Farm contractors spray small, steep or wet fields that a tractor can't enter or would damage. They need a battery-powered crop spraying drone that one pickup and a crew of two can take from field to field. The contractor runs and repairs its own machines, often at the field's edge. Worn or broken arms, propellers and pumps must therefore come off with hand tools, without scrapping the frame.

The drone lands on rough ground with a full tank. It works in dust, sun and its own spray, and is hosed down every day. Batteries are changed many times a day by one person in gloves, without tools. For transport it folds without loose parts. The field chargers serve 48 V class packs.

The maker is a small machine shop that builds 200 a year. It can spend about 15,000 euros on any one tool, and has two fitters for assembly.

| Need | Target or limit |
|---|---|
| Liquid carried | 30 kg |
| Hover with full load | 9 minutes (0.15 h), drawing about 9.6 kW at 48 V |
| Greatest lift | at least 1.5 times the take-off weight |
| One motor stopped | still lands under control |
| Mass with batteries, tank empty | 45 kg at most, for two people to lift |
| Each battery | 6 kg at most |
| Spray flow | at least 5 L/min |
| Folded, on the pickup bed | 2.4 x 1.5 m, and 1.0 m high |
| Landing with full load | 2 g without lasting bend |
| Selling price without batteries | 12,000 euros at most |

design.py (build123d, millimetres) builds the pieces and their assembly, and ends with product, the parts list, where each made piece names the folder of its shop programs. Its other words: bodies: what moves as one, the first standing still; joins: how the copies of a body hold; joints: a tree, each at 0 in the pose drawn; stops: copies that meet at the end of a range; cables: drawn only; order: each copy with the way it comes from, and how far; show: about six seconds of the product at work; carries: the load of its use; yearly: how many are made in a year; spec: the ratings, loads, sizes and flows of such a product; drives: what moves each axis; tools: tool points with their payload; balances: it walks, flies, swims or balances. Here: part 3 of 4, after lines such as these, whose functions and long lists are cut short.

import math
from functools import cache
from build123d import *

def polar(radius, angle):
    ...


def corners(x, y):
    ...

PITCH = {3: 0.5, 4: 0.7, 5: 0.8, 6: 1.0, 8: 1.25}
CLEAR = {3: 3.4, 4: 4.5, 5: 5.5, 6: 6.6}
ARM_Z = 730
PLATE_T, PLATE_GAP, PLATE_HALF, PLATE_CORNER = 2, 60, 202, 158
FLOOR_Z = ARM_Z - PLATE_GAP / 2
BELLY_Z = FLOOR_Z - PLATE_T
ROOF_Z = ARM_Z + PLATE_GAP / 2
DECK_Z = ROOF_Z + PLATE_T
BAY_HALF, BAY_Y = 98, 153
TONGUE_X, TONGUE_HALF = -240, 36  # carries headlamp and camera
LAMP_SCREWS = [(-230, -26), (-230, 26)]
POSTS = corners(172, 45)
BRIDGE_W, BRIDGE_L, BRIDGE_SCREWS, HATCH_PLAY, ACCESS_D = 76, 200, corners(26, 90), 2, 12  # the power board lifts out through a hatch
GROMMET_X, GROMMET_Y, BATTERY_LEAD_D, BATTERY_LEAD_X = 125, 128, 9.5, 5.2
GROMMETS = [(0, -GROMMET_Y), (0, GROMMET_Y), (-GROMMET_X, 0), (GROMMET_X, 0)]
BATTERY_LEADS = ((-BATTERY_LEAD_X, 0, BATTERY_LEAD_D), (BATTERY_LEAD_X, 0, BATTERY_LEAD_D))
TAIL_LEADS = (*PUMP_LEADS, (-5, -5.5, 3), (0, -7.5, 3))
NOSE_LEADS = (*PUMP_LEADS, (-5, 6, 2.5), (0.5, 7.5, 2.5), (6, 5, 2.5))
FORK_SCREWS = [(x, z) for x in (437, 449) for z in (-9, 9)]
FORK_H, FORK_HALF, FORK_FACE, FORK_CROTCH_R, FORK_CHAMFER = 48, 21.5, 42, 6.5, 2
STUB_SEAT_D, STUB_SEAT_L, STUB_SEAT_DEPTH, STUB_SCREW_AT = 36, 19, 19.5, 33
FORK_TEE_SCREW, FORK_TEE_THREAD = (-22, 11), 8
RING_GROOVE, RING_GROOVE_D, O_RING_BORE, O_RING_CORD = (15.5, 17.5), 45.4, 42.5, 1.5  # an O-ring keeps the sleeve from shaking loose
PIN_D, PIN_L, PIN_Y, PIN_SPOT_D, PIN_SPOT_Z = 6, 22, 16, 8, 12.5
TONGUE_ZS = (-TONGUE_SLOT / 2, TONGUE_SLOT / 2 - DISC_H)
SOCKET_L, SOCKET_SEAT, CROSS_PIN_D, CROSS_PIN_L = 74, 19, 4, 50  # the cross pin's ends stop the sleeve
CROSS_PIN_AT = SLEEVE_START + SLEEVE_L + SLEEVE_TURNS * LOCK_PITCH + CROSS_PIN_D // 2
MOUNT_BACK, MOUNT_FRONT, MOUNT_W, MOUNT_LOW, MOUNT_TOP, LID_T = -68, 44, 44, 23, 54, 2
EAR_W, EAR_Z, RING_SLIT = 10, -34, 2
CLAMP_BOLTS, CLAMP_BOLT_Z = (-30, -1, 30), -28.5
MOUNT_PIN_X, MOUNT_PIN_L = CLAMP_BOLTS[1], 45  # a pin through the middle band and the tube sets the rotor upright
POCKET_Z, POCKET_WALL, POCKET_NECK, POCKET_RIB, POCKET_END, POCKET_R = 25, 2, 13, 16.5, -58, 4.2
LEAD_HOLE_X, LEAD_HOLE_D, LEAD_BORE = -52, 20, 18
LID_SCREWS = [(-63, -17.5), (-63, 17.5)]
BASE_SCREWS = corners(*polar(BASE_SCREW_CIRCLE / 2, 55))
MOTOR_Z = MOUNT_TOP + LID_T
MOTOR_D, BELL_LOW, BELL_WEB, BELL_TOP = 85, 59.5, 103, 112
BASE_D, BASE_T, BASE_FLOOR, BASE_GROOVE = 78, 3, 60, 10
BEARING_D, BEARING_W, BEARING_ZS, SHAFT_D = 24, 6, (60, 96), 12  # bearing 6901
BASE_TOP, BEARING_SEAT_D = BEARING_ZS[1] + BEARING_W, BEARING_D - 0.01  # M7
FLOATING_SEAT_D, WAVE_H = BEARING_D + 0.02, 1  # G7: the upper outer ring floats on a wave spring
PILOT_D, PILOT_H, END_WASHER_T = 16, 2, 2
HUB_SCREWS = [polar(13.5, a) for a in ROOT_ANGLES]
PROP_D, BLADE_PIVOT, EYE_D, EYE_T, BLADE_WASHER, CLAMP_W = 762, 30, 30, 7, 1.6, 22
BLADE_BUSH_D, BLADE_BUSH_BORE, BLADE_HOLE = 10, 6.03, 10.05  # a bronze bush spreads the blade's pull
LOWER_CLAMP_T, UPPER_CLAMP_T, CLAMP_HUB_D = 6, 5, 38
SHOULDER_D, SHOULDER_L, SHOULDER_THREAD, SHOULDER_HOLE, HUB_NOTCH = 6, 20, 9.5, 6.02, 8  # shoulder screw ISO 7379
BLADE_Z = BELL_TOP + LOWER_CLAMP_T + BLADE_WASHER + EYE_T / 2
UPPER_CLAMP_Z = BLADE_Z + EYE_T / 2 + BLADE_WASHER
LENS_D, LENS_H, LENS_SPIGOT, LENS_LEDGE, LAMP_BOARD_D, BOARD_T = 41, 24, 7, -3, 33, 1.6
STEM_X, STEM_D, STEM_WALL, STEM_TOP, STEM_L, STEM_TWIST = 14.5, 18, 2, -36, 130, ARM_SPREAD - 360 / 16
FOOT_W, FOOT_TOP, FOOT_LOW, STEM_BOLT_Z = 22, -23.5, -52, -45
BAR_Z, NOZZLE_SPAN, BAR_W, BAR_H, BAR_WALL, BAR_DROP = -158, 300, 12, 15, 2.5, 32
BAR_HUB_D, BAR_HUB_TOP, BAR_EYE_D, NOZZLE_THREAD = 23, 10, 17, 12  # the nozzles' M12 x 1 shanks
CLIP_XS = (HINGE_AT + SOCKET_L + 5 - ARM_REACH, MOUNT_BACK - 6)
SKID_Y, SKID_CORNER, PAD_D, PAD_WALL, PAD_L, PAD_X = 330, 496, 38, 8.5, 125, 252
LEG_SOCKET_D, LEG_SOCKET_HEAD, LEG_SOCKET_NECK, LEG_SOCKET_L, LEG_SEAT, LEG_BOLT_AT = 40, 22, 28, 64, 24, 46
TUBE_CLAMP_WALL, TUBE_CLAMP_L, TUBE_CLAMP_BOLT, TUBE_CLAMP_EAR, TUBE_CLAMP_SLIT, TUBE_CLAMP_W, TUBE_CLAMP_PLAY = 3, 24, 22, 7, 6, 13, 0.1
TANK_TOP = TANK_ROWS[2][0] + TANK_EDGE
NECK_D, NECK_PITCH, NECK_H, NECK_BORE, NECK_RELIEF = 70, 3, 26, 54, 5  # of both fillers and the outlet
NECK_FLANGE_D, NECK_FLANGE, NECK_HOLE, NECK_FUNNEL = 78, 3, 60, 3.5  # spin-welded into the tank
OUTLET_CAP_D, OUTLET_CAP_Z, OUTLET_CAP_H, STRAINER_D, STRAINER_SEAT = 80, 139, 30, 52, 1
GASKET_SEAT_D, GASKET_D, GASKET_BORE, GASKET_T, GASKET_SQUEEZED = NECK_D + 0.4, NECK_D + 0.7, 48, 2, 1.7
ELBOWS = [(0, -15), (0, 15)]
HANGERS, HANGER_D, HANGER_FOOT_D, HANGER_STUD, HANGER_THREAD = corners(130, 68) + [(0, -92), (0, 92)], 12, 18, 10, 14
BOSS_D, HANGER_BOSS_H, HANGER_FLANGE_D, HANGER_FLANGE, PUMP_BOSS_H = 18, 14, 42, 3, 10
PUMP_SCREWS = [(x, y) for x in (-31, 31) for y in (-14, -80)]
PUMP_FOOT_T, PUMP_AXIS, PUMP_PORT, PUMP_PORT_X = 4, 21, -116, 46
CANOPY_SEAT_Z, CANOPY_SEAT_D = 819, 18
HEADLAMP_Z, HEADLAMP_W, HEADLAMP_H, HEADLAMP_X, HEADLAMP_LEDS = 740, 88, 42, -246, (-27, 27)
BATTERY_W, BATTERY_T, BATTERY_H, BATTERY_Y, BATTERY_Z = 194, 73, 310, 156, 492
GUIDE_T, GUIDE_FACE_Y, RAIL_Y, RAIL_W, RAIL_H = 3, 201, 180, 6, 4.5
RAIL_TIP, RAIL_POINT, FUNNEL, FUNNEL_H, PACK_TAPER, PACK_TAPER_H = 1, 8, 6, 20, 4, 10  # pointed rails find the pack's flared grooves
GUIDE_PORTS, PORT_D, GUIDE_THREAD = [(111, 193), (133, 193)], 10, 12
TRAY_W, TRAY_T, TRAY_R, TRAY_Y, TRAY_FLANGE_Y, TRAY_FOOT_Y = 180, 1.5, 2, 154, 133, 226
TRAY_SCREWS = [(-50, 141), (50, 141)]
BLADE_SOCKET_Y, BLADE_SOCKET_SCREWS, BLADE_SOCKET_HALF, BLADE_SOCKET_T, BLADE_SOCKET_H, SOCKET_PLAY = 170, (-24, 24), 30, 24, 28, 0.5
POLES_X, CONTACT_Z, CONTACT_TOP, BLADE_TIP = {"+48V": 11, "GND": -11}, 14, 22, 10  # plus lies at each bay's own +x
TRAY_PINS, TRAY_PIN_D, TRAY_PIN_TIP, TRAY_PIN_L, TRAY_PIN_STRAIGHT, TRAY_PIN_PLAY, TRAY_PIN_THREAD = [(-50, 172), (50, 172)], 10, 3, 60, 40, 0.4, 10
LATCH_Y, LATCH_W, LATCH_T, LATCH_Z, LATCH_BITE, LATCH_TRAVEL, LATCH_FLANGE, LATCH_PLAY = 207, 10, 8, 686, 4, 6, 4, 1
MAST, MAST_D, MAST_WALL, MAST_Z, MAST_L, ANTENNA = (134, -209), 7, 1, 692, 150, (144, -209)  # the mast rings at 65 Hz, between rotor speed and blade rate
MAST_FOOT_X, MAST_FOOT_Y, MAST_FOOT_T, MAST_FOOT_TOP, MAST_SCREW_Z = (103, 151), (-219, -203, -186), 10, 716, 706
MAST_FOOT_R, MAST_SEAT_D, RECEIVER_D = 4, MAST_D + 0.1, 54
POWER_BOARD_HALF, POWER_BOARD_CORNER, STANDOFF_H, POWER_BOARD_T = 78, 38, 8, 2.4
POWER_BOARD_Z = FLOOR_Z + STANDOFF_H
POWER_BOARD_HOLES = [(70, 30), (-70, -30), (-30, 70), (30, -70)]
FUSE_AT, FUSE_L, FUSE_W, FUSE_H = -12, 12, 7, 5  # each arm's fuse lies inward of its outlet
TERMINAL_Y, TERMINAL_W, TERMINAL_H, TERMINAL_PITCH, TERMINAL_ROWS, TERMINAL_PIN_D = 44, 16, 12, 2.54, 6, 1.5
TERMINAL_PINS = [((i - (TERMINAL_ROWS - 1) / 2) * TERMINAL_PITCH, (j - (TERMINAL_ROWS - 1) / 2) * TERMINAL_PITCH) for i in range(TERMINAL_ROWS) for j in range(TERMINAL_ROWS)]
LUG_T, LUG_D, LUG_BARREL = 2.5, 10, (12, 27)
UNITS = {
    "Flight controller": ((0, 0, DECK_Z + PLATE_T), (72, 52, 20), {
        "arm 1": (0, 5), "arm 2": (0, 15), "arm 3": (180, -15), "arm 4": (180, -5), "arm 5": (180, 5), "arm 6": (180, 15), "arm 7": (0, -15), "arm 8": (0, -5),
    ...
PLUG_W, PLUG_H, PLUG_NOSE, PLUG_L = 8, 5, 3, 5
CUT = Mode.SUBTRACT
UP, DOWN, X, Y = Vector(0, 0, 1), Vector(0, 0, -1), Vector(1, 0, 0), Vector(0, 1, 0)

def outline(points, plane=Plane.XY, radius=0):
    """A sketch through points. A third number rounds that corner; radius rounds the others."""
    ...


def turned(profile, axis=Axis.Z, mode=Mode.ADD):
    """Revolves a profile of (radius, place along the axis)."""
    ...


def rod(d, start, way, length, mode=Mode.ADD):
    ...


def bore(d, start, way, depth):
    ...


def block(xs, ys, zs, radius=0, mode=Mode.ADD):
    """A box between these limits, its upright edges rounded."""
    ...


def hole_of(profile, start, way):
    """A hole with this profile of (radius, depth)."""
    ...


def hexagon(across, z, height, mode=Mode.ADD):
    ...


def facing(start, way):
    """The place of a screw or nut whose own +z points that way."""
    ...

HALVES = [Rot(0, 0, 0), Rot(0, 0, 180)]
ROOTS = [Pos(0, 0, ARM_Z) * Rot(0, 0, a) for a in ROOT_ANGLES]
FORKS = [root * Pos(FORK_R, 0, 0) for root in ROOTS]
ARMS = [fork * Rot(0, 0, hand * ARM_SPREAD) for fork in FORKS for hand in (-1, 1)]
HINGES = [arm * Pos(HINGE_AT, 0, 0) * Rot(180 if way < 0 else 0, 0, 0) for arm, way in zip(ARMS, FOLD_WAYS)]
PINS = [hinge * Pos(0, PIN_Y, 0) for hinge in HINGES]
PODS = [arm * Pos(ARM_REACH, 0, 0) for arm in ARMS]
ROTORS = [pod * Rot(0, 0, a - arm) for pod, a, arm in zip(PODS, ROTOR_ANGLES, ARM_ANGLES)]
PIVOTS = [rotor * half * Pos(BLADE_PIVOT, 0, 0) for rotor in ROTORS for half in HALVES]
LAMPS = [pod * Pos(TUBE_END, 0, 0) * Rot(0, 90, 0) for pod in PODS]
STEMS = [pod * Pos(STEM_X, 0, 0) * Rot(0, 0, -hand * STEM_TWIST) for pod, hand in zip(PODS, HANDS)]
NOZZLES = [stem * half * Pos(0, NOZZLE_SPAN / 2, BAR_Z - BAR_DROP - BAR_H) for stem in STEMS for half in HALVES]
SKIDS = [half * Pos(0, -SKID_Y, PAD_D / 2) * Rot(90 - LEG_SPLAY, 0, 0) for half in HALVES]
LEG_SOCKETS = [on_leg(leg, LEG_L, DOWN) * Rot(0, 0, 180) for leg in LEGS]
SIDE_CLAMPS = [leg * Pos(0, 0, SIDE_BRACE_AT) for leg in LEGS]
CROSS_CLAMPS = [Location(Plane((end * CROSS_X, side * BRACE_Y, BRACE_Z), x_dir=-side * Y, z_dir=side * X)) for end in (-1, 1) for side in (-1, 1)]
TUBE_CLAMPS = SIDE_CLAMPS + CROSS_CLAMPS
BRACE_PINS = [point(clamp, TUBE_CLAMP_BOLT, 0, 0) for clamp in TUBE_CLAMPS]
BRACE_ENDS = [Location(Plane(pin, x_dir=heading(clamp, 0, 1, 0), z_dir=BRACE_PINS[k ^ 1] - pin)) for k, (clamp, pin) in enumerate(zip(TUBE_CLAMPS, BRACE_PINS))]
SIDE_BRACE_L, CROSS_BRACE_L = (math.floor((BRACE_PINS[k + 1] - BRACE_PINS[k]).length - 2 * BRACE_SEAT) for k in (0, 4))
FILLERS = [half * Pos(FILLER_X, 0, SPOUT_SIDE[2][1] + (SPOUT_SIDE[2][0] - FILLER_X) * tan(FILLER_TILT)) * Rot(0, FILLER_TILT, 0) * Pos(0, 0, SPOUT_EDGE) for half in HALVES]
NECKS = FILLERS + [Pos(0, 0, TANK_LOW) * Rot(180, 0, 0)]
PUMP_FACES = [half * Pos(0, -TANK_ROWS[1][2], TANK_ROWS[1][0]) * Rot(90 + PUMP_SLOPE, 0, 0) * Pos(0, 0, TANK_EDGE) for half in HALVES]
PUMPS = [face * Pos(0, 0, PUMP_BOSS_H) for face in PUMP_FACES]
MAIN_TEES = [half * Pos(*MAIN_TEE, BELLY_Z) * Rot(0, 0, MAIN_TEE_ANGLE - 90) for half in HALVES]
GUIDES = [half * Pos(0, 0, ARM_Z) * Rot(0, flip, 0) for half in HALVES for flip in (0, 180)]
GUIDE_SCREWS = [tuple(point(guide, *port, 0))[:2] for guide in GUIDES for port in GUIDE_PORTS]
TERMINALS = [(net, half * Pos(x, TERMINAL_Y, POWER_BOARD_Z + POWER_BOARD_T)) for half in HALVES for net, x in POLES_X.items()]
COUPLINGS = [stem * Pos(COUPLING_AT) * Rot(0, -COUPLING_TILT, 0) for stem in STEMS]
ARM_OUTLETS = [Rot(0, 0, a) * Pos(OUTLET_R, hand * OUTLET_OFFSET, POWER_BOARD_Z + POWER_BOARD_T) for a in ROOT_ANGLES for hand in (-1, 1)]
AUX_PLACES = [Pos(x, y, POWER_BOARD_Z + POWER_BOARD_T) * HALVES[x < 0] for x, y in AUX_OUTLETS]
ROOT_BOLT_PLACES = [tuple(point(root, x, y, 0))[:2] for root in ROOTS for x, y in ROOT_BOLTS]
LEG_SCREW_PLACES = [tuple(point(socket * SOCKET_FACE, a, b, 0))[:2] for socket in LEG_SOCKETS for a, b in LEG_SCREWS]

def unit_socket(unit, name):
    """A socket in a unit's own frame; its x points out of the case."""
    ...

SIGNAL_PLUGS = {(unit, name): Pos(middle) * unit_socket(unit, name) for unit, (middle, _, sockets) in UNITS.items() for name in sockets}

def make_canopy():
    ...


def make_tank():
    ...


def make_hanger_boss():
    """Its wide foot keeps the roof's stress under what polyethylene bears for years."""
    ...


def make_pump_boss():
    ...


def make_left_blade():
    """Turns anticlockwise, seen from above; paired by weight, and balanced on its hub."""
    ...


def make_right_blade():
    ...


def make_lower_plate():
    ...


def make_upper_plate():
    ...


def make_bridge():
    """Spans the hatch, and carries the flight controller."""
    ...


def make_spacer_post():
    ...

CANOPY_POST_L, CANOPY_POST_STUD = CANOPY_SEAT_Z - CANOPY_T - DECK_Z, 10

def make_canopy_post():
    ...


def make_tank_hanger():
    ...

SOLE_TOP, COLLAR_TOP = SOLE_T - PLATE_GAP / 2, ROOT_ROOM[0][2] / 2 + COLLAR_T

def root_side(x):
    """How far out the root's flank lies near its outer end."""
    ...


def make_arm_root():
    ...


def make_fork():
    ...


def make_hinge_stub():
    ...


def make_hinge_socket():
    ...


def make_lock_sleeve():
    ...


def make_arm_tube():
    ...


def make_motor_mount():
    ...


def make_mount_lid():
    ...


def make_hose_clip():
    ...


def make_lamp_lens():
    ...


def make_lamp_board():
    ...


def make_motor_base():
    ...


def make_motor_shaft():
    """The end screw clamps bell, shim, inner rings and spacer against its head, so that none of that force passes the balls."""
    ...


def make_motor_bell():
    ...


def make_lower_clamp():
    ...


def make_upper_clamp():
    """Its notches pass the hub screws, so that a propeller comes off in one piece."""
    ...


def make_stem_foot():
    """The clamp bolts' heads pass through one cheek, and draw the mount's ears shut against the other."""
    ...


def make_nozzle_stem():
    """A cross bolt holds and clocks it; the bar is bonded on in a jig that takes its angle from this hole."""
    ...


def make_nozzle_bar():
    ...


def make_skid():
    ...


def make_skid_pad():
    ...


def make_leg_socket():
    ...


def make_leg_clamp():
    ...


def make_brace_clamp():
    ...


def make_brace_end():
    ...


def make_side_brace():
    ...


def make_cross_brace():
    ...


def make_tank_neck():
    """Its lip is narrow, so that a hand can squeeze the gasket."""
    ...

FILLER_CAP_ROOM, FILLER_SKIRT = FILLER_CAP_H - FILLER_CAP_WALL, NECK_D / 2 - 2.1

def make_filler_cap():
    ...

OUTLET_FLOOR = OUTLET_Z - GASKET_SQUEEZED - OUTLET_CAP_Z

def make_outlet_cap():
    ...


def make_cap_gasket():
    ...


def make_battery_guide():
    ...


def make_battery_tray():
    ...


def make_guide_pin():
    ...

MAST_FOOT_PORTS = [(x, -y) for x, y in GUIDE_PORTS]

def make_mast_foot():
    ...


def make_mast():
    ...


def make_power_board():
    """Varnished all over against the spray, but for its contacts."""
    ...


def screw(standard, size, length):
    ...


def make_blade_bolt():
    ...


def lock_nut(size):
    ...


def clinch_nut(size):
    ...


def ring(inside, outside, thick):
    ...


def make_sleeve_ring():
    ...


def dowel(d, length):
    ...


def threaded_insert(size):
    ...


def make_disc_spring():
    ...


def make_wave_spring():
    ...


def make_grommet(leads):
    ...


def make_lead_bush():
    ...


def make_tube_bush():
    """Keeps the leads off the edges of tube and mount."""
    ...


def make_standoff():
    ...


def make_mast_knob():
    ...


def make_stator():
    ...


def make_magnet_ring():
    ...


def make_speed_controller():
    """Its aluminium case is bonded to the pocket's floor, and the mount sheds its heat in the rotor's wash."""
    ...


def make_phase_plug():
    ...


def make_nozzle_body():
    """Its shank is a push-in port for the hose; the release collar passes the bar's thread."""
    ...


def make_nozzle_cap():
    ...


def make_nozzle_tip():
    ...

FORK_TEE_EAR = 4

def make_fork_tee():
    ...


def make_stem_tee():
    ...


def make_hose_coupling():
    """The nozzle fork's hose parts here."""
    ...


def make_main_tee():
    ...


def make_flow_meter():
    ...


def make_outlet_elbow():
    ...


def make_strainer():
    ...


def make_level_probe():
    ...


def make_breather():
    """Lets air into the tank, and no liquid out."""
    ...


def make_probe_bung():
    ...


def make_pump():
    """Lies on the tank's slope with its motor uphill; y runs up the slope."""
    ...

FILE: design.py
@cache
def make_pump_rotor():
    z = PUMP_AXIS
    with BuildPart() as rotor:
        rod(8, (0, -1, z), -Y, 95)
        rod(41, (0, -12.1, z), -Y, 55.8)
        rod(20, (0, -90, z + 1.5), -Y, 9)
    return rotor.part


@cache
def make_pump_fitting():
    with BuildPart() as fitting:
        rod(10, (0, 0, 0), DOWN, 8)
        hexagon(14, 0, 8)
        rod(13, (0, 0, 0), UP, PUMP_PORT_X - 31)
        bore(8, (0, 0, 5), UP, 20)
        bore(6, (0, 0, -8), UP, 20)
    return fitting.part


@cache
def make_battery():
    w, y0, y1, low, top = BATTERY_W / 2, BATTERY_Y, BATTERY_Y + BATTERY_T, BATTERY_Z, BATTERY_Z + BATTERY_H
    floor, groove, pin = BAY_HALF - RAIL_H - 0.5, RAIL_W / 2 + 0.4, (TRAY_PIN_D + TRAY_PIN_PLAY) / 2

    def plan(xs, ys, z, radius=0):
        return outline([(xs[0], ys[0]), (xs[1], ys[0]), (xs[1], ys[1]), (xs[0], ys[1])], Plane.XY.offset(z), radius)
    with BuildPart() as battery:
        loft([plan((PACK_TAPER - w, w - PACK_TAPER), (y0 + 2, y1 - 2), low, 6), *[plan((-w, w), (y0, y1), z, 6) for z in (low + PACK_TAPER_H, top)]], ruled=True)
        block((-62, 62), (y0, y1), (top - 10, top), mode=CUT)
        block((-54, 54), (y1 - 1.5, y1), (top - 54, top - 22), mode=CUT)
        rod(14, (0, y0 + 20, top - 10), UP, 1.5)  # the pack's switch
        for z in (low + 14, top - 66):
            block((-w, w), (y1 - 0.8, y1), (z, z + 1.5), mode=CUT)
        for side in (-1, 1):
            loft([plan(sorted((side * (floor - flare), side * (w + 1))), (RAIL_Y - groove - flare, RAIL_Y + groove + flare), z) for flare, z in ((FUNNEL, low), (0, low + FUNNEL_H), (0, top))], ruled=True, mode=CUT)
            block(sorted((side * (w - LATCH_BITE - 1), side * w)), (LATCH_Y - LATCH_W, LATCH_Y + LATCH_W), (LATCH_Z - LATCH_PLAY, LATCH_Z + LATCH_T + LATCH_PLAY), mode=CUT)
            block(sorted((side * (w - 12), side * (w - 7))), (y1 - 2, y1), (top - 42, top - 10), mode=CUT)
        half, front = BLADE_SOCKET_HALF + SOCKET_PLAY, BLADE_SOCKET_Y + BLADE_SOCKET_T / 2 + SOCKET_PLAY
        loft([plan((-half - flare, half + flare), (y0 - 1, front + flare), z) for flare, z in ((3, low), (0, low + 5), (0, low + BLADE_SOCKET_H + SOCKET_PLAY))], ruled=True, mode=CUT)
        for x, y in TRAY_PINS:
            hole_of([(pin + 4, 0), (pin, 6), (pin, TRAY_PIN_L + 2), (0, TRAY_PIN_L + 2)], (x, y, low), UP)
    return battery.part


@cache
def make_battery_handle():
    top = BATTERY_Z + BATTERY_H
    with BuildPart() as handle:
        with BuildSketch(Plane.XZ.offset(-BATTERY_Y - BATTERY_T + 6)):
            with BuildLine():
                ThreePointArc((-62, top - 4), (0, top + 9), (62, top - 4))
                Polyline((62, top - 4), (62, top - 10), (54, top - 10))
                ThreePointArc((54, top - 10), (0, top + 4), (-54, top - 10))
                Polyline((-54, top - 10), (-62, top - 10), (-62, top - 4))
            make_face()
        extrude(amount=24)
    return handle.part


@cache
def make_battery_blade():
    """Hangs in the pack's pocket, and is dead until the pack is switched on."""
    top = BLADE_SOCKET_H + SOCKET_PLAY
    with BuildPart() as blade:
        extrude(outline([(-0.3, BLADE_TIP), (0.3, BLADE_TIP), (1, BLADE_TIP + 2), (1, top), (-1, top), (-1, BLADE_TIP + 2)], Plane.XZ), 7, both=True)
    return blade.part


@cache
def contact_form():
    with BuildPart() as contact:
        block((-3, 3), (-9, 9), (4, CONTACT_TOP))
        rod(LUG_D, (0, -8, CONTACT_Z), -Y, BLADE_SOCKET_T / 2 - 8)
    return contact.part


@cache
def make_socket_contact():
    """Lies deep in the socket, where no finger or tool reaches it."""
    with BuildPart() as contact:
        add(contact_form())
        block((-1, 1), (-7.6, 7.6), (BLADE_TIP - 1, CONTACT_TOP), mode=CUT)
    return contact.part


@cache
def make_battery_socket():
    y, half, top = BLADE_SOCKET_Y, BLADE_SOCKET_T / 2, BATTERY_Z + BLADE_SOCKET_H
    with BuildPart() as socket:
        block((-BLADE_SOCKET_HALF, BLADE_SOCKET_HALF), (y - half, y + half), (BATTERY_Z, top), 3)
        chamfer(socket.edges().group_by(Axis.Z)[-1], 2)
        with Locations([(x, y, BATTERY_Z) for x in POLES_X.values()]):
            add(contact_form(), mode=CUT)
        for x in POLES_X.values():
            loft([outline([(x + a, y + b) for a, b in corners(1.5 + flare, 7.6 + flare)], Plane.XY.offset(z)) for flare, z in ((0, BATTERY_Z + CONTACT_TOP), (0.7, top))], mode=CUT)
        for x in BLADE_SOCKET_SCREWS:
            bore(4, (x, y, BATTERY_Z), UP, 9)
    return socket.part


LATCH_X, LATCH_NOSE, LATCH_KNOB_X = (BAY_HALF + 2, GUIDE_PORTS[1][0] + 10), BATTERY_W / 2 - LATCH_BITE, 120


@cache
def make_latch_case():
    """A slam latch: its spring, inside, throws the bolt into the pack's notch."""
    y0, y1, low = LATCH_Y - LATCH_W / 2, LATCH_Y + LATCH_W / 2, LATCH_Z - 2
    inner, flange = GUIDE_PORTS[0][1] - 7, BELLY_Z - LATCH_FLANGE
    with BuildPart() as case:
        side = [(inner, BELLY_Z), (inner, flange, 1), (y0 - 2, flange), (y0 - 2, low, 2), (y1 + 2, low, 2), (y1 + 2, BELLY_Z, 2)]
        extrude(outline(side, Plane.YZ.offset(LATCH_X[0])), LATCH_X[1] - LATCH_X[0], dir=X)
        block((LATCH_X[0], LATCH_X[1] - 2), (y0 - 0.1, y1 + 0.1), (LATCH_Z - 0.05, LATCH_Z + LATCH_T + 0.1), mode=CUT)
        block((LATCH_KNOB_X - 3, LATCH_KNOB_X + 3 + LATCH_TRAVEL), (LATCH_Y, y1 + 2), (LATCH_Z + 1, LATCH_Z + LATCH_T - 1), mode=CUT)
        for x, y in GUIDE_PORTS:
            bore(CLEAR[4], (x, y, BELLY_Z), DOWN, LATCH_FLANGE)
    return case.part


@cache
def make_latch_bolt():
    """The pack pushes its bevel back; a thumb on its knob frees the pack."""
    low, top, back, y1 = LATCH_Z, LATCH_Z + LATCH_T, LATCH_KNOB_X + 6, LATCH_Y + LATCH_W / 2
    with BuildPart() as bolt:
        extrude(outline([(LATCH_NOSE, low), (back, low), (back, top), (LATCH_NOSE + 5, top), (LATCH_NOSE, low + 1)], Plane.XZ.offset(-LATCH_Y)), LATCH_W / 2, both=True)
        block((LATCH_KNOB_X - 3, LATCH_KNOB_X + 3), (y1, y1 + 3), (low + 1.2, top - 1.2))
        block((LATCH_KNOB_X - 4, LATCH_KNOB_X + 4), (y1 + 2.3, y1 + 14), (low - 3, top + 3), 2)
    return bolt.part


@cache
def make_headlamp():
    x0, x1 = HEADLAMP_X, HEADLAMP_X + 26
    with BuildPart() as lamp:
        with BuildSketch(Plane.YZ.offset(x0)):
            with Locations((0, HEADLAMP_Z)):
                SlotOverall(HEADLAMP_W + 8, HEADLAMP_H + 4)
        extrude(amount=x1 - x0)
        block((TONGUE_X + 2, x1), (-33, 33), (FLOOR_Z, HEADLAMP_Z), 3)
        for y in HEADLAMP_LEDS:
            bore(18, (x0, y, HEADLAMP_Z), X, 4)
        bore(18, (x0, 0, HEADLAMP_Z), X, 12)
        for x, y in LAMP_SCREWS:
            bore(4, (x, y, FLOOR_Z), UP, 10)
    return lamp.part


@cache
def make_headlamp_lens():
    with BuildPart() as lens:
        turned([(0, -4), (9, -4), (9, 0), (5, 2, 8), (0, 2)])
    return lens.part


@cache
def make_camera():
    with BuildPart() as camera:
        turned([(0, -12), (9, -12), (9, 2), (6.5, 2), (6.5, 0.5), (0, 1.5)])
    return camera.part


def plug_nose(play):
    """Two corners are cut off, so that a plug fits one way."""
    y, z = PLUG_W / 2 - play, PLUG_H / 2 - play
    return outline([(-y, -z), (y, -z), (y, z - 1.5), (y - 1.5, z), (1.5 - y, z), (-y, z - 1.5)], Plane.YZ)


def cased_board(unit):
    """A case with a keyed socket for each of its leads."""
    _, (length, width, height), sockets = UNITS[unit]
    block((-length / 2, length / 2), (-width / 2, width / 2), (0, height), 4)
    for name in sockets:
        extrude(unit_socket(unit, name) * plug_nose(0), PLUG_NOSE, both=True, mode=CUT)


@cache
def make_signal_plug():
    with BuildPart() as plug:
        extrude(plug_nose(-0.02), PLUG_NOSE, dir=-X)
        block((0, PLUG_L), (-PLUG_W / 2 - 0.5, PLUG_W / 2 + 0.5), (-PLUG_H / 2 - 0.5, PLUG_H / 2 + 0.5), 0.5)
    return plug.part


@cache
def make_flight_controller():
    with BuildPart() as unit:
        cased_board("Flight controller")
        chamfer(unit.edges().group_by(Axis.Z)[-1], 1.5)
        extrude(outline([(-14, 0), (2, -8), (2, 8)], Plane.XY.offset(20)), 0.5, dir=DOWN, mode=CUT)
    return unit.part


@cache
def make_radio():
    with BuildPart() as unit:
        cased_board("Radio")
        block((-20, 20), (-20, 20), (20, 30), 3)
        turned([(8, 22), (18.5, 22), (18.5, 30), (8, 30)], mode=CUT)
        for a in range(0, 360, 45):
            rod(2, (*polar(7, a), 27), Vector(*polar(1, a + 25)), 13)
    return unit.part


@cache
def make_bus_hub():
    with BuildPart() as unit:
        cased_board("Bus hub")
    return unit.part


@cache
def make_power_module():
    with BuildPart() as unit:
        cased_board("Power module")
    return unit.part


@cache
def make_satellite_receiver():
    with BuildPart() as unit:
        turned([(0, 0), (RECEIVER_D / 2, 0, 3), (RECEIVER_D / 2, 10, 5), (14, 15, 30), (0, 15)])
    return unit.part


@cache
def make_receiver_seat():
    with BuildPart() as seat:
        turned([(MAST_D / 2 + 0.03, -14), (5.5, -14), (5.5, -4), (14, -2), (14, 0), (0, 0), (0, -3), (MAST_D / 2 + 0.03, -3)])
    return seat.part


@cache
def make_antenna():
    with BuildPart() as antenna:
        turned([(0, 12), (3, 12), (3, 0), (5, 0), (5, -24), (4.5, -26), (4, -168, 3), (0, -168)])
    return antenna.part


def power_socket(length, width, height):
    with BuildPart() as socket:
        block((0, length), (-width / 2, width / 2), (0, height))
        block((length - 8, length), (1 - width / 2, width / 2 - 1), (1, height - 1), mode=CUT)
    return socket.part


def power_plug(length, width, height):
    with BuildPart() as plug:
        block((length - 8, length), (0.98 - width / 2, width / 2 - 0.98), (1, height - 1))
        block((length, length + 9), (-width / 2, width / 2), (0.2, height), 1.5)
    return plug.part


@cache
def make_arm_fuse():
    """Lies between the board's plus rail and an arm's outlet."""
    half, side = FUSE_L / 2, FUSE_W / 2
    with BuildPart() as fuse:
        block((1 - half, half - 1), (0.4 - side, side - 0.4), (0.4, FUSE_H - 0.4))
        for xs in ((-half, 2.5 - half), (half - 2.5, half)):
            block(xs, (-side, side), (0, FUSE_H))
    return fuse.part


XT60, XT30 = (17, 16, 8.4), (13, 10, 5.4)


LUG_AXIS = TERMINAL_H + LUG_D / 2


@cache
def make_terminal():
    h = TERMINAL_W / 2
    with BuildPart() as terminal:
        block((-h, h), (-h, h), (0, TERMINAL_H), 0.5)
        for x, y in TERMINAL_PINS:
            rod(TERMINAL_PIN_D + 0.04, (x, y, 0), DOWN, POWER_BOARD_T + 1)
        bore(8, (0, 0, 1), UP, TERMINAL_H)
    return terminal.part


@cache
def make_lug():
    with BuildPart() as lug:
        extrude(outline([(-7.5, -7.5, 7), (7.5, -7.5, 7), (7.5, 7.5), (4, LUG_BARREL[0] + 2), (-4, LUG_BARREL[0] + 2), (-7.5, 7.5)], Plane.XY.offset(TERMINAL_H)), LUG_T, dir=UP)
        rod(LUG_D, (0, LUG_BARREL[0], LUG_AXIS), Y, LUG_BARREL[1] - LUG_BARREL[0])
        bore(8.4, (0, 0, TERMINAL_H), UP, LUG_T)
    return lug.part


@cache
def make_terminal_boot():
    h, top = TERMINAL_W / 2 - 0.15, LUG_AXIS + LUG_D / 2 + 0.2
    with BuildPart() as boot:
        block((-h - 1.5, h + 1.5), (-h - 1.5, LUG_BARREL[1] + 3), (0.5, top + 1.5), 2)
        chamfer(boot.edges().group_by(Axis.Z)[-1], 1)
        block((-h, h), (-h, h), (0, top), mode=CUT)
        block((-h, h), (0, LUG_BARREL[1] + 3), (TERMINAL_H - 0.2, top), mode=CUT)
        block((-LUG_D / 2, LUG_D / 2), (0, LUG_BARREL[1] + 3), (0, top), mode=CUT)
    return boot.part


# ---------------------------------------------------------------- assembly

FLIP = Rot(180, 0, 0)


def at(places, spots, z, turn=Rot(0, 0, 0)):
    """Each of these spots, at height z, on each of these places."""
    return [place * Pos(x, y, z) * turn for place in places for x, y in spots]


HERE, MIDDLE = [Location()], [(0, 0)]
STEM_BOLTS = [pod * Pos(STEM_X, 0, STEM_BOLT_Z) * Rot(90, 0, 0) for pod in PODS]
FILLER_CAPS = [filler * Pos(0, 0, NECK_H + GASKET_SQUEEZED - FILLER_CAP_ROOM) for filler in FILLERS]
ELBOW_PLACES = [half * Pos(*ELBOWS[0], OUTLET_CAP_Z) for half in HALVES]
LEG_BOLTS = [socket * Pos(0, 0, -LEG_BOLT_AT) * Rot(90, 0, 0) for socket in LEG_SOCKETS]
BRACE_BOLTS = [clamp * Pos(TUBE_CLAMP_BOLT, 0, 0) * Rot(90, 0, 0) for clamp in TUBE_CLAMPS]
BRACES = [end * Pos(0, 0, ((BRACE_PINS[k + 1] - BRACE_PINS[k]).length - length) / 2) for k, length in zip((0, 2, 4, 6), (SIDE_BRACE_L, SIDE_BRACE_L, CROSS_BRACE_L, CROSS_BRACE_L)) for end in [BRACE_ENDS[k]]]
RECEIVER = Pos(*MAST, MAST_Z + MAST_L + 3)
TERMINAL_PLACES = [place for _, place in TERMINALS]
CONTACTS = [(x, BLADE_SOCKET_Y) for x in POLES_X.values()]

if __name__ == "__main__":
    assembly = Compound(children=[
        Pos(0, 0, BELLY_Z) * make_lower_plate(),  # Lower plate-1
        Pos(0, 0, ROOF_Z) * make_upper_plate(),  # Upper plate-1
        Pos(0, 0, DECK_Z) * make_bridge(),  # Bridge-1
        *[p * clinch_nut(4) for p in at(HERE, BRIDGE_SCREWS, ROOF_Z, FLIP)],  # Bridge nut
        *[p * screw("ISO7380", 4, 8) for p in at(HERE, BRIDGE_SCREWS, DECK_Z + PLATE_T)],  # Bridge screw
        *[p * clinch_nut(5) for p in at(HERE, ROOT_BOLT_PLACES, BELLY_Z, FLIP)],  # Root nut
        *[p * screw("ISO4762", 5, 70) for p in at(HERE, ROOT_BOLT_PLACES, DECK_Z)],  # Root bolt
        *[p * make_spacer_post() for p in at(HERE, POSTS, FLOOR_Z)],  # Spacer post
        *[p * screw("ISO7380", 5, 10) for p in at(HERE, POSTS, BELLY_Z, FLIP)],  # Spacer screw
        *[p * make_canopy_post() for p in at(HERE, POSTS, DECK_Z)],  # Canopy post
        Location() * make_canopy(),  # Canopy-1
        *[p * screw("ISO7380", 5, 10) for p in at(HERE, POSTS, CANOPY_SEAT_Z)],  # Canopy screw
        *[p * make_grommet(BATTERY_LEADS) for p in at(HERE, GROMMETS[:2], BELLY_Z)],  # Battery grommet
        HALVES[1] * Pos(GROMMET_X, 0, BELLY_Z) * make_grommet(NOSE_LEADS),  # Nose grommet-1
        Pos(GROMMET_X, 0, BELLY_Z) * make_grommet(TAIL_LEADS),  # Tail grommet-1
        *[p * make_arm_root() for p in ROOTS],  # Arm root
        *[p * make_fork() for p in FORKS],  # Fork
        *[p * facing((x, side * root_side(x), z), side * Y) * screw("ISO7380", 4, 8) for p in ROOTS for side in (-1, 1) for x, z in FORK_SCREWS],  # Fork screw
        *[p * make_hinge_stub() for p in HINGES],  # Hinge stub
        *[p * facing(X * sum(RING_GROOVE) / 2, X) * make_sleeve_ring() for p in HINGES],  # Sleeve ring
        *[p * facing(X * STUB_SCREW_AT + way * FORK_H / 2, way) * screw("ISO7380", 4, 10) for p in ARMS for way in (UP, DOWN)],  # Stub screw
        *[p * make_hinge_socket() for p in HINGES],  # Hinge socket
        *[p * make_disc_spring() for p in at(PINS, MIDDLE, TONGUE_ZS[1])],  # Disc spring
        *[p * dowel(PIN_D, PIN_L) for p in at(PINS, MIDDLE, -PIN_L / 2)],  # Hinge pin
        *[p * make_lock_sleeve() for p in HINGES],  # Lock sleeve
        *[p * make_arm_tube() for p in PODS],  # Arm tube
        *[p * dowel(CROSS_PIN_D, CROSS_PIN_L) for p in at(HINGES, [(CROSS_PIN_AT, 0)], -CROSS_PIN_L / 2)],  # Cross pin
        *[p * make_hose_clip() for p in at(PODS, [(x, 0) for x in CLIP_XS], 0, Location(Plane.YZ))],  # Hose clip
        *[p * make_motor_mount() for p in PODS],  # Motor mount
        *[p * facing((MOUNT_PIN_X, -MOUNT_PIN_L / 2, 0), Y) * dowel(CROSS_PIN_D, MOUNT_PIN_L) for p in PODS],  # Mount pin
        *[p * make_tube_bush() for p in at(PODS, [(LEAD_HOLE_X, 0)], POCKET_Z)],  # Tube bush
        *[p * make_speed_controller() for p in PODS],  # Speed controller
        *[p * make_phase_plug() for p in PODS],  # Phase plug
        *[p * make_mount_lid() for p in at(PODS, MIDDLE, MOUNT_TOP)],  # Mount lid
        *[p * make_lead_bush() for p in at(PODS, MIDDLE, MOUNT_TOP)],  # Lead bush
        *[p * screw("ISO4762", 3, 8) for p in at(PODS, LID_SCREWS, MOTOR_Z)],  # Lid screw
        *[p * make_lamp_lens() for p in LAMPS],  # Lamp lens
        *[p * make_lamp_board() for p in at(LAMPS, MIDDLE, LENS_LEDGE - BOARD_T)],  # Lamp board
        *[p * make_motor_base() for p in PODS],  # Motor base
        *[p * screw("ISO4762", 4, 16) for p in at(PODS, BASE_SCREWS, BASE_FLOOR)],  # Base screw
        *[p * Pos(0, 0, z) * ring(16.4, BEARING_D, BEARING_W) for p in PODS for z in BEARING_ZS],  # Bearing outer ring
        *[p * Pos(0, 0, z) * ring(SHAFT_D, 15.8, BEARING_W) for p in ROTORS for z in BEARING_ZS],  # Bearing inner ring
        *[p * ring(SHAFT_D + 0.1, 15, BEARING_ZS[1] - BEARING_ZS[0] - BEARING_W) for p in at(ROTORS, MIDDLE, BEARING_ZS[0] + BEARING_W)],  # Bearing spacer
        *[p * make_wave_spring() for p in at(PODS, MIDDLE, BEARING_ZS[1] - WAVE_H)],  # Wave spring
        *[p * make_stator() for p in PODS],  # Stator
        *[p * make_motor_shaft() for p in ROTORS],  # Motor shaft
        *[p * ring(SHAFT_D + 0.1, 16, BELL_WEB - BASE_TOP) for p in at(ROTORS, MIDDLE, BASE_TOP)],  # Shaft shim
        *[p * make_magnet_ring() for p in ROTORS],  # Magnet ring
        *[p * make_motor_bell() for p in ROTORS],  # Motor bell
        *[p * ring(5.3, 15, END_WASHER_T) for p in at(ROTORS, MIDDLE, BELL_TOP + PILOT_H)],  # End washer
        *[p * screw("ISO7380", 5, 12) for p in at(ROTORS, MIDDLE, BELL_TOP + PILOT_H + END_WASHER_T)],  # End screw
        *[p * make_lower_clamp() for p in at(ROTORS, MIDDLE, BELL_TOP)],  # Lower clamp
        *[p * screw("ISO4762", 4, 12) for p in at(ROTORS, HUB_SCREWS, BELL_TOP + LOWER_CLAMP_T)],  # Hub screw
        *[p * Pos(0, 0, BLADE_Z + z) * ring(6.4, 12, BLADE_WASHER) for p in PIVOTS for z in (-EYE_T / 2 - BLADE_WASHER, EYE_T / 2)],  # Blade washer
        *[p * make_left_blade() for k, p in enumerate(at(PIVOTS, MIDDLE, BLADE_Z)) if k // 2 % 2 == 0],  # Left blade
        *[p * make_right_blade() for k, p in enumerate(at(PIVOTS, MIDDLE, BLADE_Z)) if k // 2 % 2 == 1],  # Right blade
        *[p * ring(BLADE_BUSH_BORE, BLADE_BUSH_D, EYE_T) for p in at(PIVOTS, MIDDLE, BLADE_Z - EYE_T / 2)],  # Blade bush
        *[p * make_upper_clamp() for p in at(ROTORS, MIDDLE, UPPER_CLAMP_Z)],  # Upper clamp
        *[p * make_blade_bolt() for p in at(PIVOTS, MIDDLE, UPPER_CLAMP_Z + UPPER_CLAMP_T)],  # Blade bolt
        *[p * ring(5.3, 10, 1) for p in at(PIVOTS, MIDDLE, BELL_TOP, FLIP)],  # Nut washer
        *[p * lock_nut(5) for p in at(PIVOTS, MIDDLE, BELL_TOP - 1, FLIP)],  # Blade nut
        *[p * make_stem_foot() for p in PODS],  # Stem foot
        *[p * facing((x, -EAR_W / 2, CLAMP_BOLT_Z), -Y) * screw("ISO4762", 4, 16) for p in PODS for x in CLAMP_BOLTS],  # Clamp bolt
        *[p * screw("ISO4762", 4, 30) for p in at(STEM_BOLTS, MIDDLE, FOOT_W / 2)],  # Stem bolt
        *[p * lock_nut(4) for p in at(STEM_BOLTS, MIDDLE, -FOOT_W / 2, FLIP)],  # Stem nut
        *[p * make_nozzle_stem() for p in at(PODS, [(STEM_X, 0)], STEM_TOP - STEM_L)],  # Nozzle stem
        *[p * make_stem_tee() for p in STEMS],  # Stem tee
        *[p * make_hose_coupling() for p in COUPLINGS],  # Hose coupling
        *[p * make_nozzle_bar() for p in at(STEMS, MIDDLE, BAR_Z)],  # Nozzle bar
        *[p * make_nozzle_body() for p in NOZZLES],  # Nozzle body
        *[p * make_nozzle_tip() for p in NOZZLES],  # Nozzle tip
        *[p * make_nozzle_cap() for p in NOZZLES],  # Nozzle cap
        *[p * make_fork_tee() for p in FORKS],  # Fork tee
        *[p * screw("ISO4762", 4, 10) for p in at(FORKS, [FORK_TEE_SCREW], -FORK_H / 2 - FORK_TEE_EAR, FLIP)],  # Fork tee screw
        *[p * make_main_tee() for p in MAIN_TEES],  # Main tee
        *[p * screw("ISO7380", 4, 10) for p in at(MAIN_TEES, MIDDLE, PLATE_T)],  # Main tee screw
        *[p * make_flow_meter() for p in MAIN_TEES],  # Flow meter
        Location() * make_tank(),  # Tank-1
        *[p * make_tank_neck() for p in NECKS],  # Tank neck
        *[p * make_hanger_boss() for p in at(HERE, HANGERS, TANK_TOP)],  # Hanger boss
        *[p * threaded_insert(6) for p in at(HERE, HANGERS, TANK_TOP + HANGER_BOSS_H)],  # Hanger insert
        *[p * make_tank_hanger() for p in at(HERE, HANGERS, TANK_TOP + HANGER_BOSS_H)],  # Tank hanger
        *[p * screw("ISO7380", 6, 12) for p in at(HERE, HANGERS, FLOOR_Z)],  # Hanger screw
        *[p * make_cap_gasket() for p in at(FILLER_CAPS, MIDDLE, FILLER_CAP_ROOM - GASKET_T) + at(HERE, MIDDLE, OUTLET_CAP_Z + OUTLET_FLOOR)],  # Cap gasket
        *[p * make_filler_cap() for p in FILLER_CAPS],  # Filler cap
        *[p * make_breather() for p in FILLER_CAPS],  # Breather
        Pos(0, 0, TANK_TOP) * make_level_probe(),  # Level probe-1
        Pos(0, 0, TANK_TOP) * make_probe_bung(),  # Probe bung-1
        Pos(0, 0, OUTLET_CAP_Z) * make_outlet_cap(),  # Outlet cap-1
        Pos(0, 0, OUTLET_CAP_Z + OUTLET_FLOOR - STRAINER_SEAT) * make_strainer(),  # Strainer-1
        *[p * make_outlet_elbow() for p in ELBOW_PLACES],  # Outlet elbow
        *[p * make_pump_boss() for p in at(PUMP_FACES, PUMP_SCREWS, 0)],  # Pump boss
        *[p * threaded_insert(5) for p in at(PUMPS, PUMP_SCREWS, 0)],  # Pump insert
        *[p * make_pump() for p in PUMPS],  # Pump
        *[p * make_pump_rotor() for p in PUMPS],  # Pump rotor
        *[p * facing((side * 31, PUMP_PORT, PUMP_AXIS), side * X) * make_pump_fitting() for p in PUMPS for side in (-1, 1)],  # Pump fitting
        *[p * screw("ISO4762", 5, 12) for p in at(PUMPS, PUMP_SCREWS, PUMP_FOOT_T)],  # Pump screw
        *[p * make_skid() for p in SKIDS],  # Skid
        *[p * facing((x - PAD_L / 2, 0, 0), X) * make_skid_pad() for p in SKIDS for x in (-PAD_X, PAD_X)],  # Skid pad
        *[p * make_leg_socket() for p in LEG_SOCKETS],  # Leg socket
        *[p * screw("ISO7380", 5, 16) for p in at(HERE, LEG_SCREW_PLACES, ARM_Z + SOLE_TOP)],  # Socket screw
        *[p * screw("ISO4762", 5, 35) for p in at(LEG_BOLTS, MIDDLE, LEG_SOCKET_NECK / 2)],  # Leg bolt
        *[p * lock_nut(5) for p in at(LEG_BOLTS, MIDDLE, -LEG_SOCKET_NECK / 2, FLIP)],  # Leg nut
        *[p * make_leg_clamp() for p in SIDE_CLAMPS],  # Leg clamp
        *[p * make_brace_clamp() for p in CROSS_CLAMPS],  # Brace clamp
        *[p * make_brace_end() for p in BRACE_ENDS],  # Brace end
        *[p * make_side_brace() for p in BRACES[:2]],  # Side brace
        *[p * make_cross_brace() for p in BRACES[2:]],  # Cross brace
        *[p * screw("ISO4762", 4, 20) for p in at(BRACE_BOLTS, MIDDLE, TUBE_CLAMP_W / 2)],  # Brace bolt
        *[p * lock_nut(4) for p in at(BRACE_BOLTS, MIDDLE, -TUBE_CLAMP_W / 2, FLIP)],  # Brace nut
        *[p * make_battery_guide() for p in GUIDES],  # Battery guide
        *[p * screw("ISO7380", 4, 10) for p in at(HERE, GUIDE_SCREWS, DECK_Z) + at(HERE, GUIDE_SCREWS[2:4], BELLY_Z, FLIP)],  # Guide screw
        *[p * make_battery_tray() for p in HALVES],  # Battery tray
        *[p * clinch_nut(4) for p in at(HALVES, TRAY_SCREWS, ROOF_Z - TRAY_T, FLIP)],  # Tray nut
        *[p * screw("ISO7380", 4, 8) for p in at(HALVES, TRAY_SCREWS, DECK_Z)],  # Tray screw
        *[p * make_guide_pin() for p in at(HALVES, TRAY_PINS, BATTERY_Z)],  # Guide pin
        *[p * screw("ISO7380", 5, 10) for p in at(HALVES, TRAY_PINS, BATTERY_Z - TRAY_T, FLIP)],  # Guide pin screw
        *[p * make_battery_socket() for p in HALVES],  # Battery socket
        *[p * make_socket_contact() for p in at(HALVES, CONTACTS, BATTERY_Z)],  # Socket contact
        *[p * screw("ISO7380", 4, 8) for p in at(HALVES, [(x, BLADE_SOCKET_Y) for x in BLADE_SOCKET_SCREWS], BATTERY_Z - TRAY_T, FLIP)],  # Battery socket screw
        *[p * make_battery() for p in HALVES],  # Battery
        *[p * make_battery_handle() for p in HALVES],  # Battery handle
        *[p * make_battery_blade() for p in at(HALVES, CONTACTS, BATTERY_Z)],  # Battery blade
        *[p * make_latch_case() for p in HALVES],  # Latch case
        *[p * make_latch_bolt() for p in HALVES],  # Latch bolt
        *[p * screw("ISO7380", 4, 16) for p in at(HALVES, GUIDE_PORTS, BELLY_Z - LATCH_FLANGE, FLIP)],  # Latch screw
        Location() * make_mast_foot(),  # Mast foot-1
        *[p * screw("ISO4762", 4, 20) for p in at(HERE, MAST_FOOT_PORTS, BELLY_Z - MAST_FOOT_T, FLIP)],  # Mast foot screw
        Pos(*MAST, MAST_Z) * make_mast(),  # Mast-1
        facing((MAST[0], MAST[1] - MAST_D / 2 - 10, MAST_SCREW_Z), -Y) * make_mast_knob(),  # Mast knob-1
        RECEIVER * make_receiver_seat(),  # Receiver seat-1
        RECEIVER * make_satellite_receiver(),  # Satellite receiver-1
        Pos(*ANTENNA, BELLY_Z - MAST_FOOT_T) * make_antenna(),  # Antenna-1
        Location() * make_headlamp(),  # Headlamp-1
        *[facing((HEADLAMP_X, y, HEADLAMP_Z), -X) * make_headlamp_lens() for y in HEADLAMP_LEDS],  # Headlamp lens
        facing((HEADLAMP_X, 0, HEADLAMP_Z), -X) * make_camera(),  # Camera-1
        *[p * screw("ISO7380", 4, 10) for p in at(HERE, LAMP_SCREWS, BELLY_Z, FLIP)],  # Headlamp screw
        *[p * make_standoff() for p in at(HERE, POWER_BOARD_HOLES, FLOOR_Z)],  # Standoff
        Pos(0, 0, POWER_BOARD_Z) * make_power_board(),  # Power board-1
        *[p * screw("ISO4762", 3, 6) for p in at(HERE, POWER_BOARD_HOLES, BELLY_Z, FLIP) + at(HERE, POWER_BOARD_HOLES, POWER_BOARD_Z + POWER_BOARD_T)],  # Board screw
        *[p * make_terminal() for p in TERMINAL_PLACES],  # Battery terminal
        *[p * make_lug() for p in TERMINAL_PLACES],  # Cable lug
        *[p * screw("ISO7380", 8, 12) for p in at(TERMINAL_PLACES, MIDDLE, TERMINAL_H + LUG_T)],  # Terminal screw
        *[p * make_terminal_boot() for p in TERMINAL_PLACES],  # Terminal boot
        *[p * make_arm_fuse() for p in at(ARM_OUTLETS, [(FUSE_AT, 0)], 0)],  # Arm fuse
        *[p * power_socket(*XT60) for p in ARM_OUTLETS],  # Arm socket
        *[p * power_plug(*XT60) for p in ARM_OUTLETS],  # Arm plug
        *[p * power_socket(*XT30) for p in AUX_PLACES],  # Small socket
        *[p * power_plug(*XT30) for p in AUX_PLACES],  # Small plug
        Pos(UNITS["Flight controller"][0]) * make_flight_controller(),  # Flight controller-1
        Pos(UNITS["Radio"][0]) * make_radio(),  # Radio-1
        Pos(UNITS["Bus hub"][0]) * make_bus_hub(),  # Bus hub-1
        Pos(UNITS["Power module"][0]) * make_power_module(),  # Power module-1
        *[p * make_signal_plug() for p in SIGNAL_PLUGS.values()],  # Signal plug
    ])


# ---------------------------------------------------------------- product

def made(name, material, finish, **more):
    return {name: {"folder": name.lower().replace(" ", "_"), "material": material, "finish": finish, **more}}


def bought(name, what, finish=None, material=None, grams=None, **more):
    given = {"finish": finish, "material": material, "grams": grams, **more}
    return {name: {"bought": what, **{k: v for k, v in given.items() if v is not None}}}


def thread(male, d, start, end, pitch=None):
    return {"male": male, "d": d, "pitch": pitch or PITCH[d], "from": list(start), "to": list(end)}


def of(piece, *numbers):
    """Copies of a piece, counted from 0."""
    return [f"{piece}-{n + 1}" for n in numbers]


def one(piece, number=0):
    return of(piece, number)[0]


def share(piece, each, k):
    """The copies of a piece that belong to the k-th of its stations."""
    return of(piece, *range(each * k, each * (k + 1)))


def every(piece, count):
    return share(piece, count, 0)


def xyz(vector):
    return [round(v, 5) for v in Vector(vector)]


AL, AL_HARD, AL_EXTRUDED, NYLON = "aluminium 6061-T6", "aluminium 7075-T6", "aluminium 6063-T6", "PA6-GF30"
BLACK, BLACK_PLASTIC, CARBON, SILVER, STAINLESS = "#1b1b1d anodised", "#19191b plastic", "#2b2925 anodised", "aluminium", "stainless steel"
NOZZLE, PUMP = "flat-fan spray nozzle 110-01 with 6 mm push-in inlet, anti-drip valve and bayonet cap", "brushless motor 48 V 60 W with driver and diaphragm pump head, 5 L/min, IP67"
MOTOR, BATTERY = "frameless outer-rotor motor 74 x 24, 100 rpm/V, 48 V 3100 W", "lithium battery pack 12S 48 V 20 Ah in an aluminium case, with 300 A blades, fuse, thermistor and a protection circuit that switches it on and off, precharges and blocks reverse current"
HEADLAMP, RECEIVER_UNIT = "twin LED headlamp with camera 12 V 8 W", "satellite receiver and compass 5 V"
PROBE, BLADE_SOCKET, LATCH = "liquid level probe 5 V with rubber bung", "finger-proof blade socket 60 V 300 A", "slam latch with a bevelled bolt and a spring of 8 N, 6 mm throw"

PIECES = {
    **made("Lower plate", AL, BLACK), **made("Upper plate", AL, BLACK), **made("Spacer post", AL, "#b01c1c anodised"), **made("Canopy post", AL, "#b01c1c anodised", threads=[thread(True, 5, (0, 0, 0), (0, 0, -CANOPY_POST_STUD))]),
    **made("Canopy", "ASA", "#f4600c plastic"), **made("Arm root", "aluminium A356", "#222224 paint"), **made("Fork", AL, BLACK),
    **made("Hinge stub", AL, BLACK), **made("Hinge socket", AL, BLACK),
    **made("Lock sleeve", AL, BLACK),
    **made("Arm tube", AL, CARBON), **made("Hose clip", "PA6", BLACK_PLASTIC), **made("Motor mount", AL, "#2e2c29 anodised"), **made("Mount lid", AL, BLACK),
    **made("Lamp lens", "PC", "#8ff0c8 plastic"), **made("Lamp board", "FR4", "white"), **made("Motor base", AL, BLACK), **made("Motor shaft", "stainless steel 303", STAINLESS),
    **made("Motor bell", AL, BLACK), **made("Lower clamp", AL_HARD, BLACK), **made("Upper clamp", AL_HARD, BLACK),
    **made("Left blade", NYLON, BLACK_PLASTIC), **made("Right blade", NYLON, BLACK_PLASTIC), **made("Stem foot", AL, BLACK), **made("Nozzle stem", AL, BLACK), **made("Nozzle bar", NYLON, BLACK_PLASTIC),
    **made("Tank", "HDPE", "#f1eeee plastic"), **made("Tank hanger", AL, BLACK), **made("Hanger boss", "HDPE", "#f1eeee plastic"), **made("Pump boss", "HDPE", "#f1eeee plastic"),
    **made("Tank neck", "HDPE", "#f1eeee plastic", threads=[thread(True, NECK_D, (0, 0, NECK_FLANGE + NECK_RELIEF), (0, 0, NECK_H), NECK_PITCH)]),
    **made("Filler cap", "PP", BLACK_PLASTIC, threads=[thread(False, NECK_D, (0, 0, 0), (0, 0, FILLER_CAP_ROOM - NECK_RELIEF), NECK_PITCH)]),
    **made("Outlet cap", "PP", "white plastic", threads=[thread(False, NECK_D, (0, 0, OUTLET_FLOOR + NECK_RELIEF), (0, 0, OUTLET_CAP_H), NECK_PITCH)]),
    **made("Cap gasket", "rubber EPDM", "black rubber"),
    **made("Skid", AL, BLACK), **made("Skid pad", "foam", "#2d2a26 rubber"), **made("Leg socket", AL, BLACK), **made("Leg clamp", AL_EXTRUDED, BLACK), **made("Brace clamp", AL_EXTRUDED, BLACK), **made("Brace end", AL, BLACK),
    **made("Side brace", AL, CARBON), **made("Cross brace", AL, CARBON), **made("Battery guide", AL_EXTRUDED, SILVER), **made("Battery tray", "aluminium 5052-H32", "#4a4844 anodised"),
    **made("Guide pin", AL, BLACK), **made("Bridge", AL, BLACK), **made("Mast foot", AL, BLACK), **made("Mast", AL, SILVER), **made("Power board", "FR4", "green"),
    **bought("Root nut", "CLINCH M5"), **bought("Tray nut", "CLINCH M4"), **bought("Bridge nut", "CLINCH M4"), **bought("Leg nut", "ISO7040 M5"), **bought("Brace nut", "ISO10511 M4"), **bought("Stem nut", "ISO10511 M4"),
    **{name: {"bought": size, "finish": STAINLESS} for name, size in {
        "Root bolt": "ISO4762 M5x70", "Spacer screw": "ISO7380 M5x10", "Canopy screw": "ISO7380 M5x10", "Fork screw": "ISO7380 M4x8", "Stub screw": "ISO7380 M4x10",
        "Lid screw": "ISO4762 M3x8", "Base screw": "ISO4762 M4x16", "End screw": "ISO7380 M5x12", "Hub screw": "ISO4762 M4x12", "Guide pin screw": "ISO7380 M5x10", "Terminal screw": "ISO7380 M8x12",
        "Clamp bolt": "ISO4762 M4x16", "Stem bolt": "ISO4762 M4x30", "Fork tee screw": "ISO4762 M4x10", "Main tee screw": "ISO7380 M4x10", "Hanger screw": "ISO7380 M6x12",
        "Pump screw": "ISO4762 M5x12", "Socket screw": "ISO7380 M5x16", "Leg bolt": "ISO4762 M5x35", "Brace bolt": "ISO4762 M4x20", "Guide screw": "ISO7380 M4x10",
        "Tray screw": "ISO7380 M4x8", "Bridge screw": "ISO7380 M4x8", "Battery socket screw": "ISO7380 M4x8", "Latch screw": "ISO7380 M4x16", "Mast foot screw": "ISO4762 M4x20",
        "Headlamp screw": "ISO7380 M4x10", "Board screw": "ISO4762 M3x6", "Hinge pin": "ISO2338 6x22", "Cross pin": "ISO2338 4x50", "Mount pin": "ISO2338 4x45"}.items()},
    **bought("Bearing outer ring", "BEARING 6901"), **bought("Bearing inner ring", "BEARING 6901"), **bought("Blade washer", "NYLON M6"),
    **bought("Blade bolt", "shoulder screw ISO 7379 6 x 20 M5, grade 12.9, zinc flake", "zinc steel", "alloy steel 42CrMo4", threads=[thread(True, 5, (0, 0, -SHOULDER_L), (0, 0, -SHOULDER_L - SHOULDER_THREAD))]),
    **bought("Blade nut", "ISO7040 M5"), **bought("Nut washer", "ISO7089 M5"), **bought("Sleeve ring", "ORING 42.5x1.5", "black rubber"),
    **bought("Disc spring", "two nested disc springs DIN 2093 12.5 x 6.2 x 0.7, 1.7 high when free, 1300 N at 1.5", STAINLESS, "stainless spring steel 301"),
    **bought("Wave spring", "wave spring for bearing 6901, 2 high when free, 50 N at 1", STAINLESS, "stainless spring steel 301"),
    **bought("Bearing spacer", "ground spacer 12.1 x 15 x 30", "steel", "steel C45"), **bought("Blade bush", "plain bronze bush 6 x 10 x 7", "brass", "phosphor bronze"),
    **bought("Breather", "duckbill breather valve 5 mm", "black rubber", "rubber EPDM"),
    **bought("Shaft shim", "shim washer 12 x 16 x 1", STAINLESS, "stainless steel 304"), **bought("End washer", "thick washer DIN 7349 M5", STAINLESS, "stainless steel 304"),
    **{name: bought(name, f"membrane grommet 26 x 2, pierced for {count} leads", "black rubber", "rubber EPDM")[name] for name, count in (("Battery grommet", 2), ("Nose grommet", 5), ("Tail grommet", 4))},
    **bought("Lead bush", "three-way cable bush 4.3 x 6 x 5", "black rubber", "silicone"), **bought("Tube bush", "flanged cable bush 18 x 20 x 9", "black rubber", "silicone"),
    **bought("Standoff", "hexagon spacer M3 x 8", "#b01c1c anodised", AL, threads=[thread(False, 3, (0, 0, 0), (0, 0, STANDOFF_H))]),
    **bought("Mast knob", "thumb screw M4 x 10 with dog point", "#b01c1c anodised", AL, threads=[thread(True, 4, (0, 0, 0), (0, 0, -10))]),
    **bought("Hanger insert", "INSERT M6x12"), **bought("Pump insert", "INSERT M5x8"),
    **bought("Stator", MOTOR, "copper", "copper", 300), **bought("Magnet ring", MOTOR, "steel", "mild steel S235", 135),
    **bought("Speed controller", "brushless speed controller 48 V 80 A with speed report and 12 V lamp output, potted in an aluminium case", "#23252b anodised", AL, 75),
    **bought("Phase plug", "keyed three-pole plug with 4 mm contacts, 80 A", "#f0b41e plastic", "PA6", 6), **bought("Signal plug", "keyed and latching cable plug, 8 poles of 3 A", BLACK_PLASTIC, "PA6", 1),
    **bought("Nozzle body", NOZZLE, BLACK_PLASTIC, "acetal (POM)", 20, threads=[thread(True, NOZZLE_THREAD, (0, 0, 0), (0, 0, BAR_H), 1)]),
    **bought("Nozzle cap", NOZZLE, "#e8261c plastic", "acetal (POM)", 7), **bought("Nozzle tip", NOZZLE, "#f0c81e plastic", "acetal (POM)", 1),
    **bought("Stem tee", "push-in tee 6 mm with tube clip", BLACK_PLASTIC, "acetal (POM)", 9), **bought("Fork tee", "push-in Y fitting 8 to 6 mm with foot", "#1d2f66 plastic", "acetal (POM)", 13),
    **bought("Main tee", "push-in tee 8 mm with tapped boss", "#1d3f96 plastic", "acetal (POM)", 12, threads=[thread(False, 4, (0, 0, 0), (0, 0, -9))]),
    **bought("Hose coupling", "straight push-in coupling 6 mm", "#1d2f66 plastic", "acetal (POM)", 4), **bought("Flow meter", "turbine flow meter 5 V 0.3 to 6 L/min", BLACK_PLASTIC, "acetal (POM)", 28),
    **bought("Level probe", PROBE, BLACK_PLASTIC, "PP", 38), **bought("Probe bung", PROBE, "black rubber", "rubber EPDM", 7),
    **bought("Strainer", "basket strainer 52 mm, 50 mesh", STAINLESS, "stainless steel 316", 12),
    **bought("Outlet elbow", "swivel push-in elbow 8 mm M10x1, with sealing ring", BLACK_PLASTIC, "acetal (POM)", 12, threads=[thread(True, 10, (0, 0, 0), (0, 0, 7), 1)]),
    **bought("Pump", PUMP, BLACK_PLASTIC, NYLON, 290, threads=[thread(False, 10, (s * 31, PUMP_PORT, PUMP_AXIS), (s * 22, PUMP_PORT, PUMP_AXIS), 1) for s in (-1, 1)]), **bought("Pump rotor", PUMP, "steel", "steel C45", 100),
    **bought("Pump fitting", "push-in fitting 8 mm M10x1, with sealing ring", "brass", "brass CW617N", 16, threads=[thread(True, 10, (0, 0, 0), (0, 0, -8), 1)]),
    **bought("Battery", BATTERY, "#e4e1d6 paint", AL, 5250), **bought("Battery handle", BATTERY, "black rubber", "TPE", 25),
    **bought("Battery blade", BATTERY, "copper", "copper", 5), **bought("Socket contact", BLADE_SOCKET, "copper", "copper", 16),
    **bought("Latch case", LATCH, BLACK, AL, 16), **bought("Latch bolt", LATCH, STAINLESS, "stainless steel 304", 26),

    **bought("Battery socket", BLADE_SOCKET, BLACK_PLASTIC, "PA6-GF30 V0", 45, threads=[thread(False, 4, (x, BLADE_SOCKET_Y, BATTERY_Z), (x, BLADE_SOCKET_Y, BATTERY_Z + 9)) for x in BLADE_SOCKET_SCREWS]),
    **bought("Receiver seat", RECEIVER_UNIT, BLACK, AL, 6), **bought("Satellite receiver", RECEIVER_UNIT, "white plastic", "ASA", 40),
    **bought("Antenna", "rod antenna 2.4 GHz", "#2d2a26 plastic", "PC", 18, threads=[thread(True, 6, (0, 0, 0), (0, 0, 12))]),
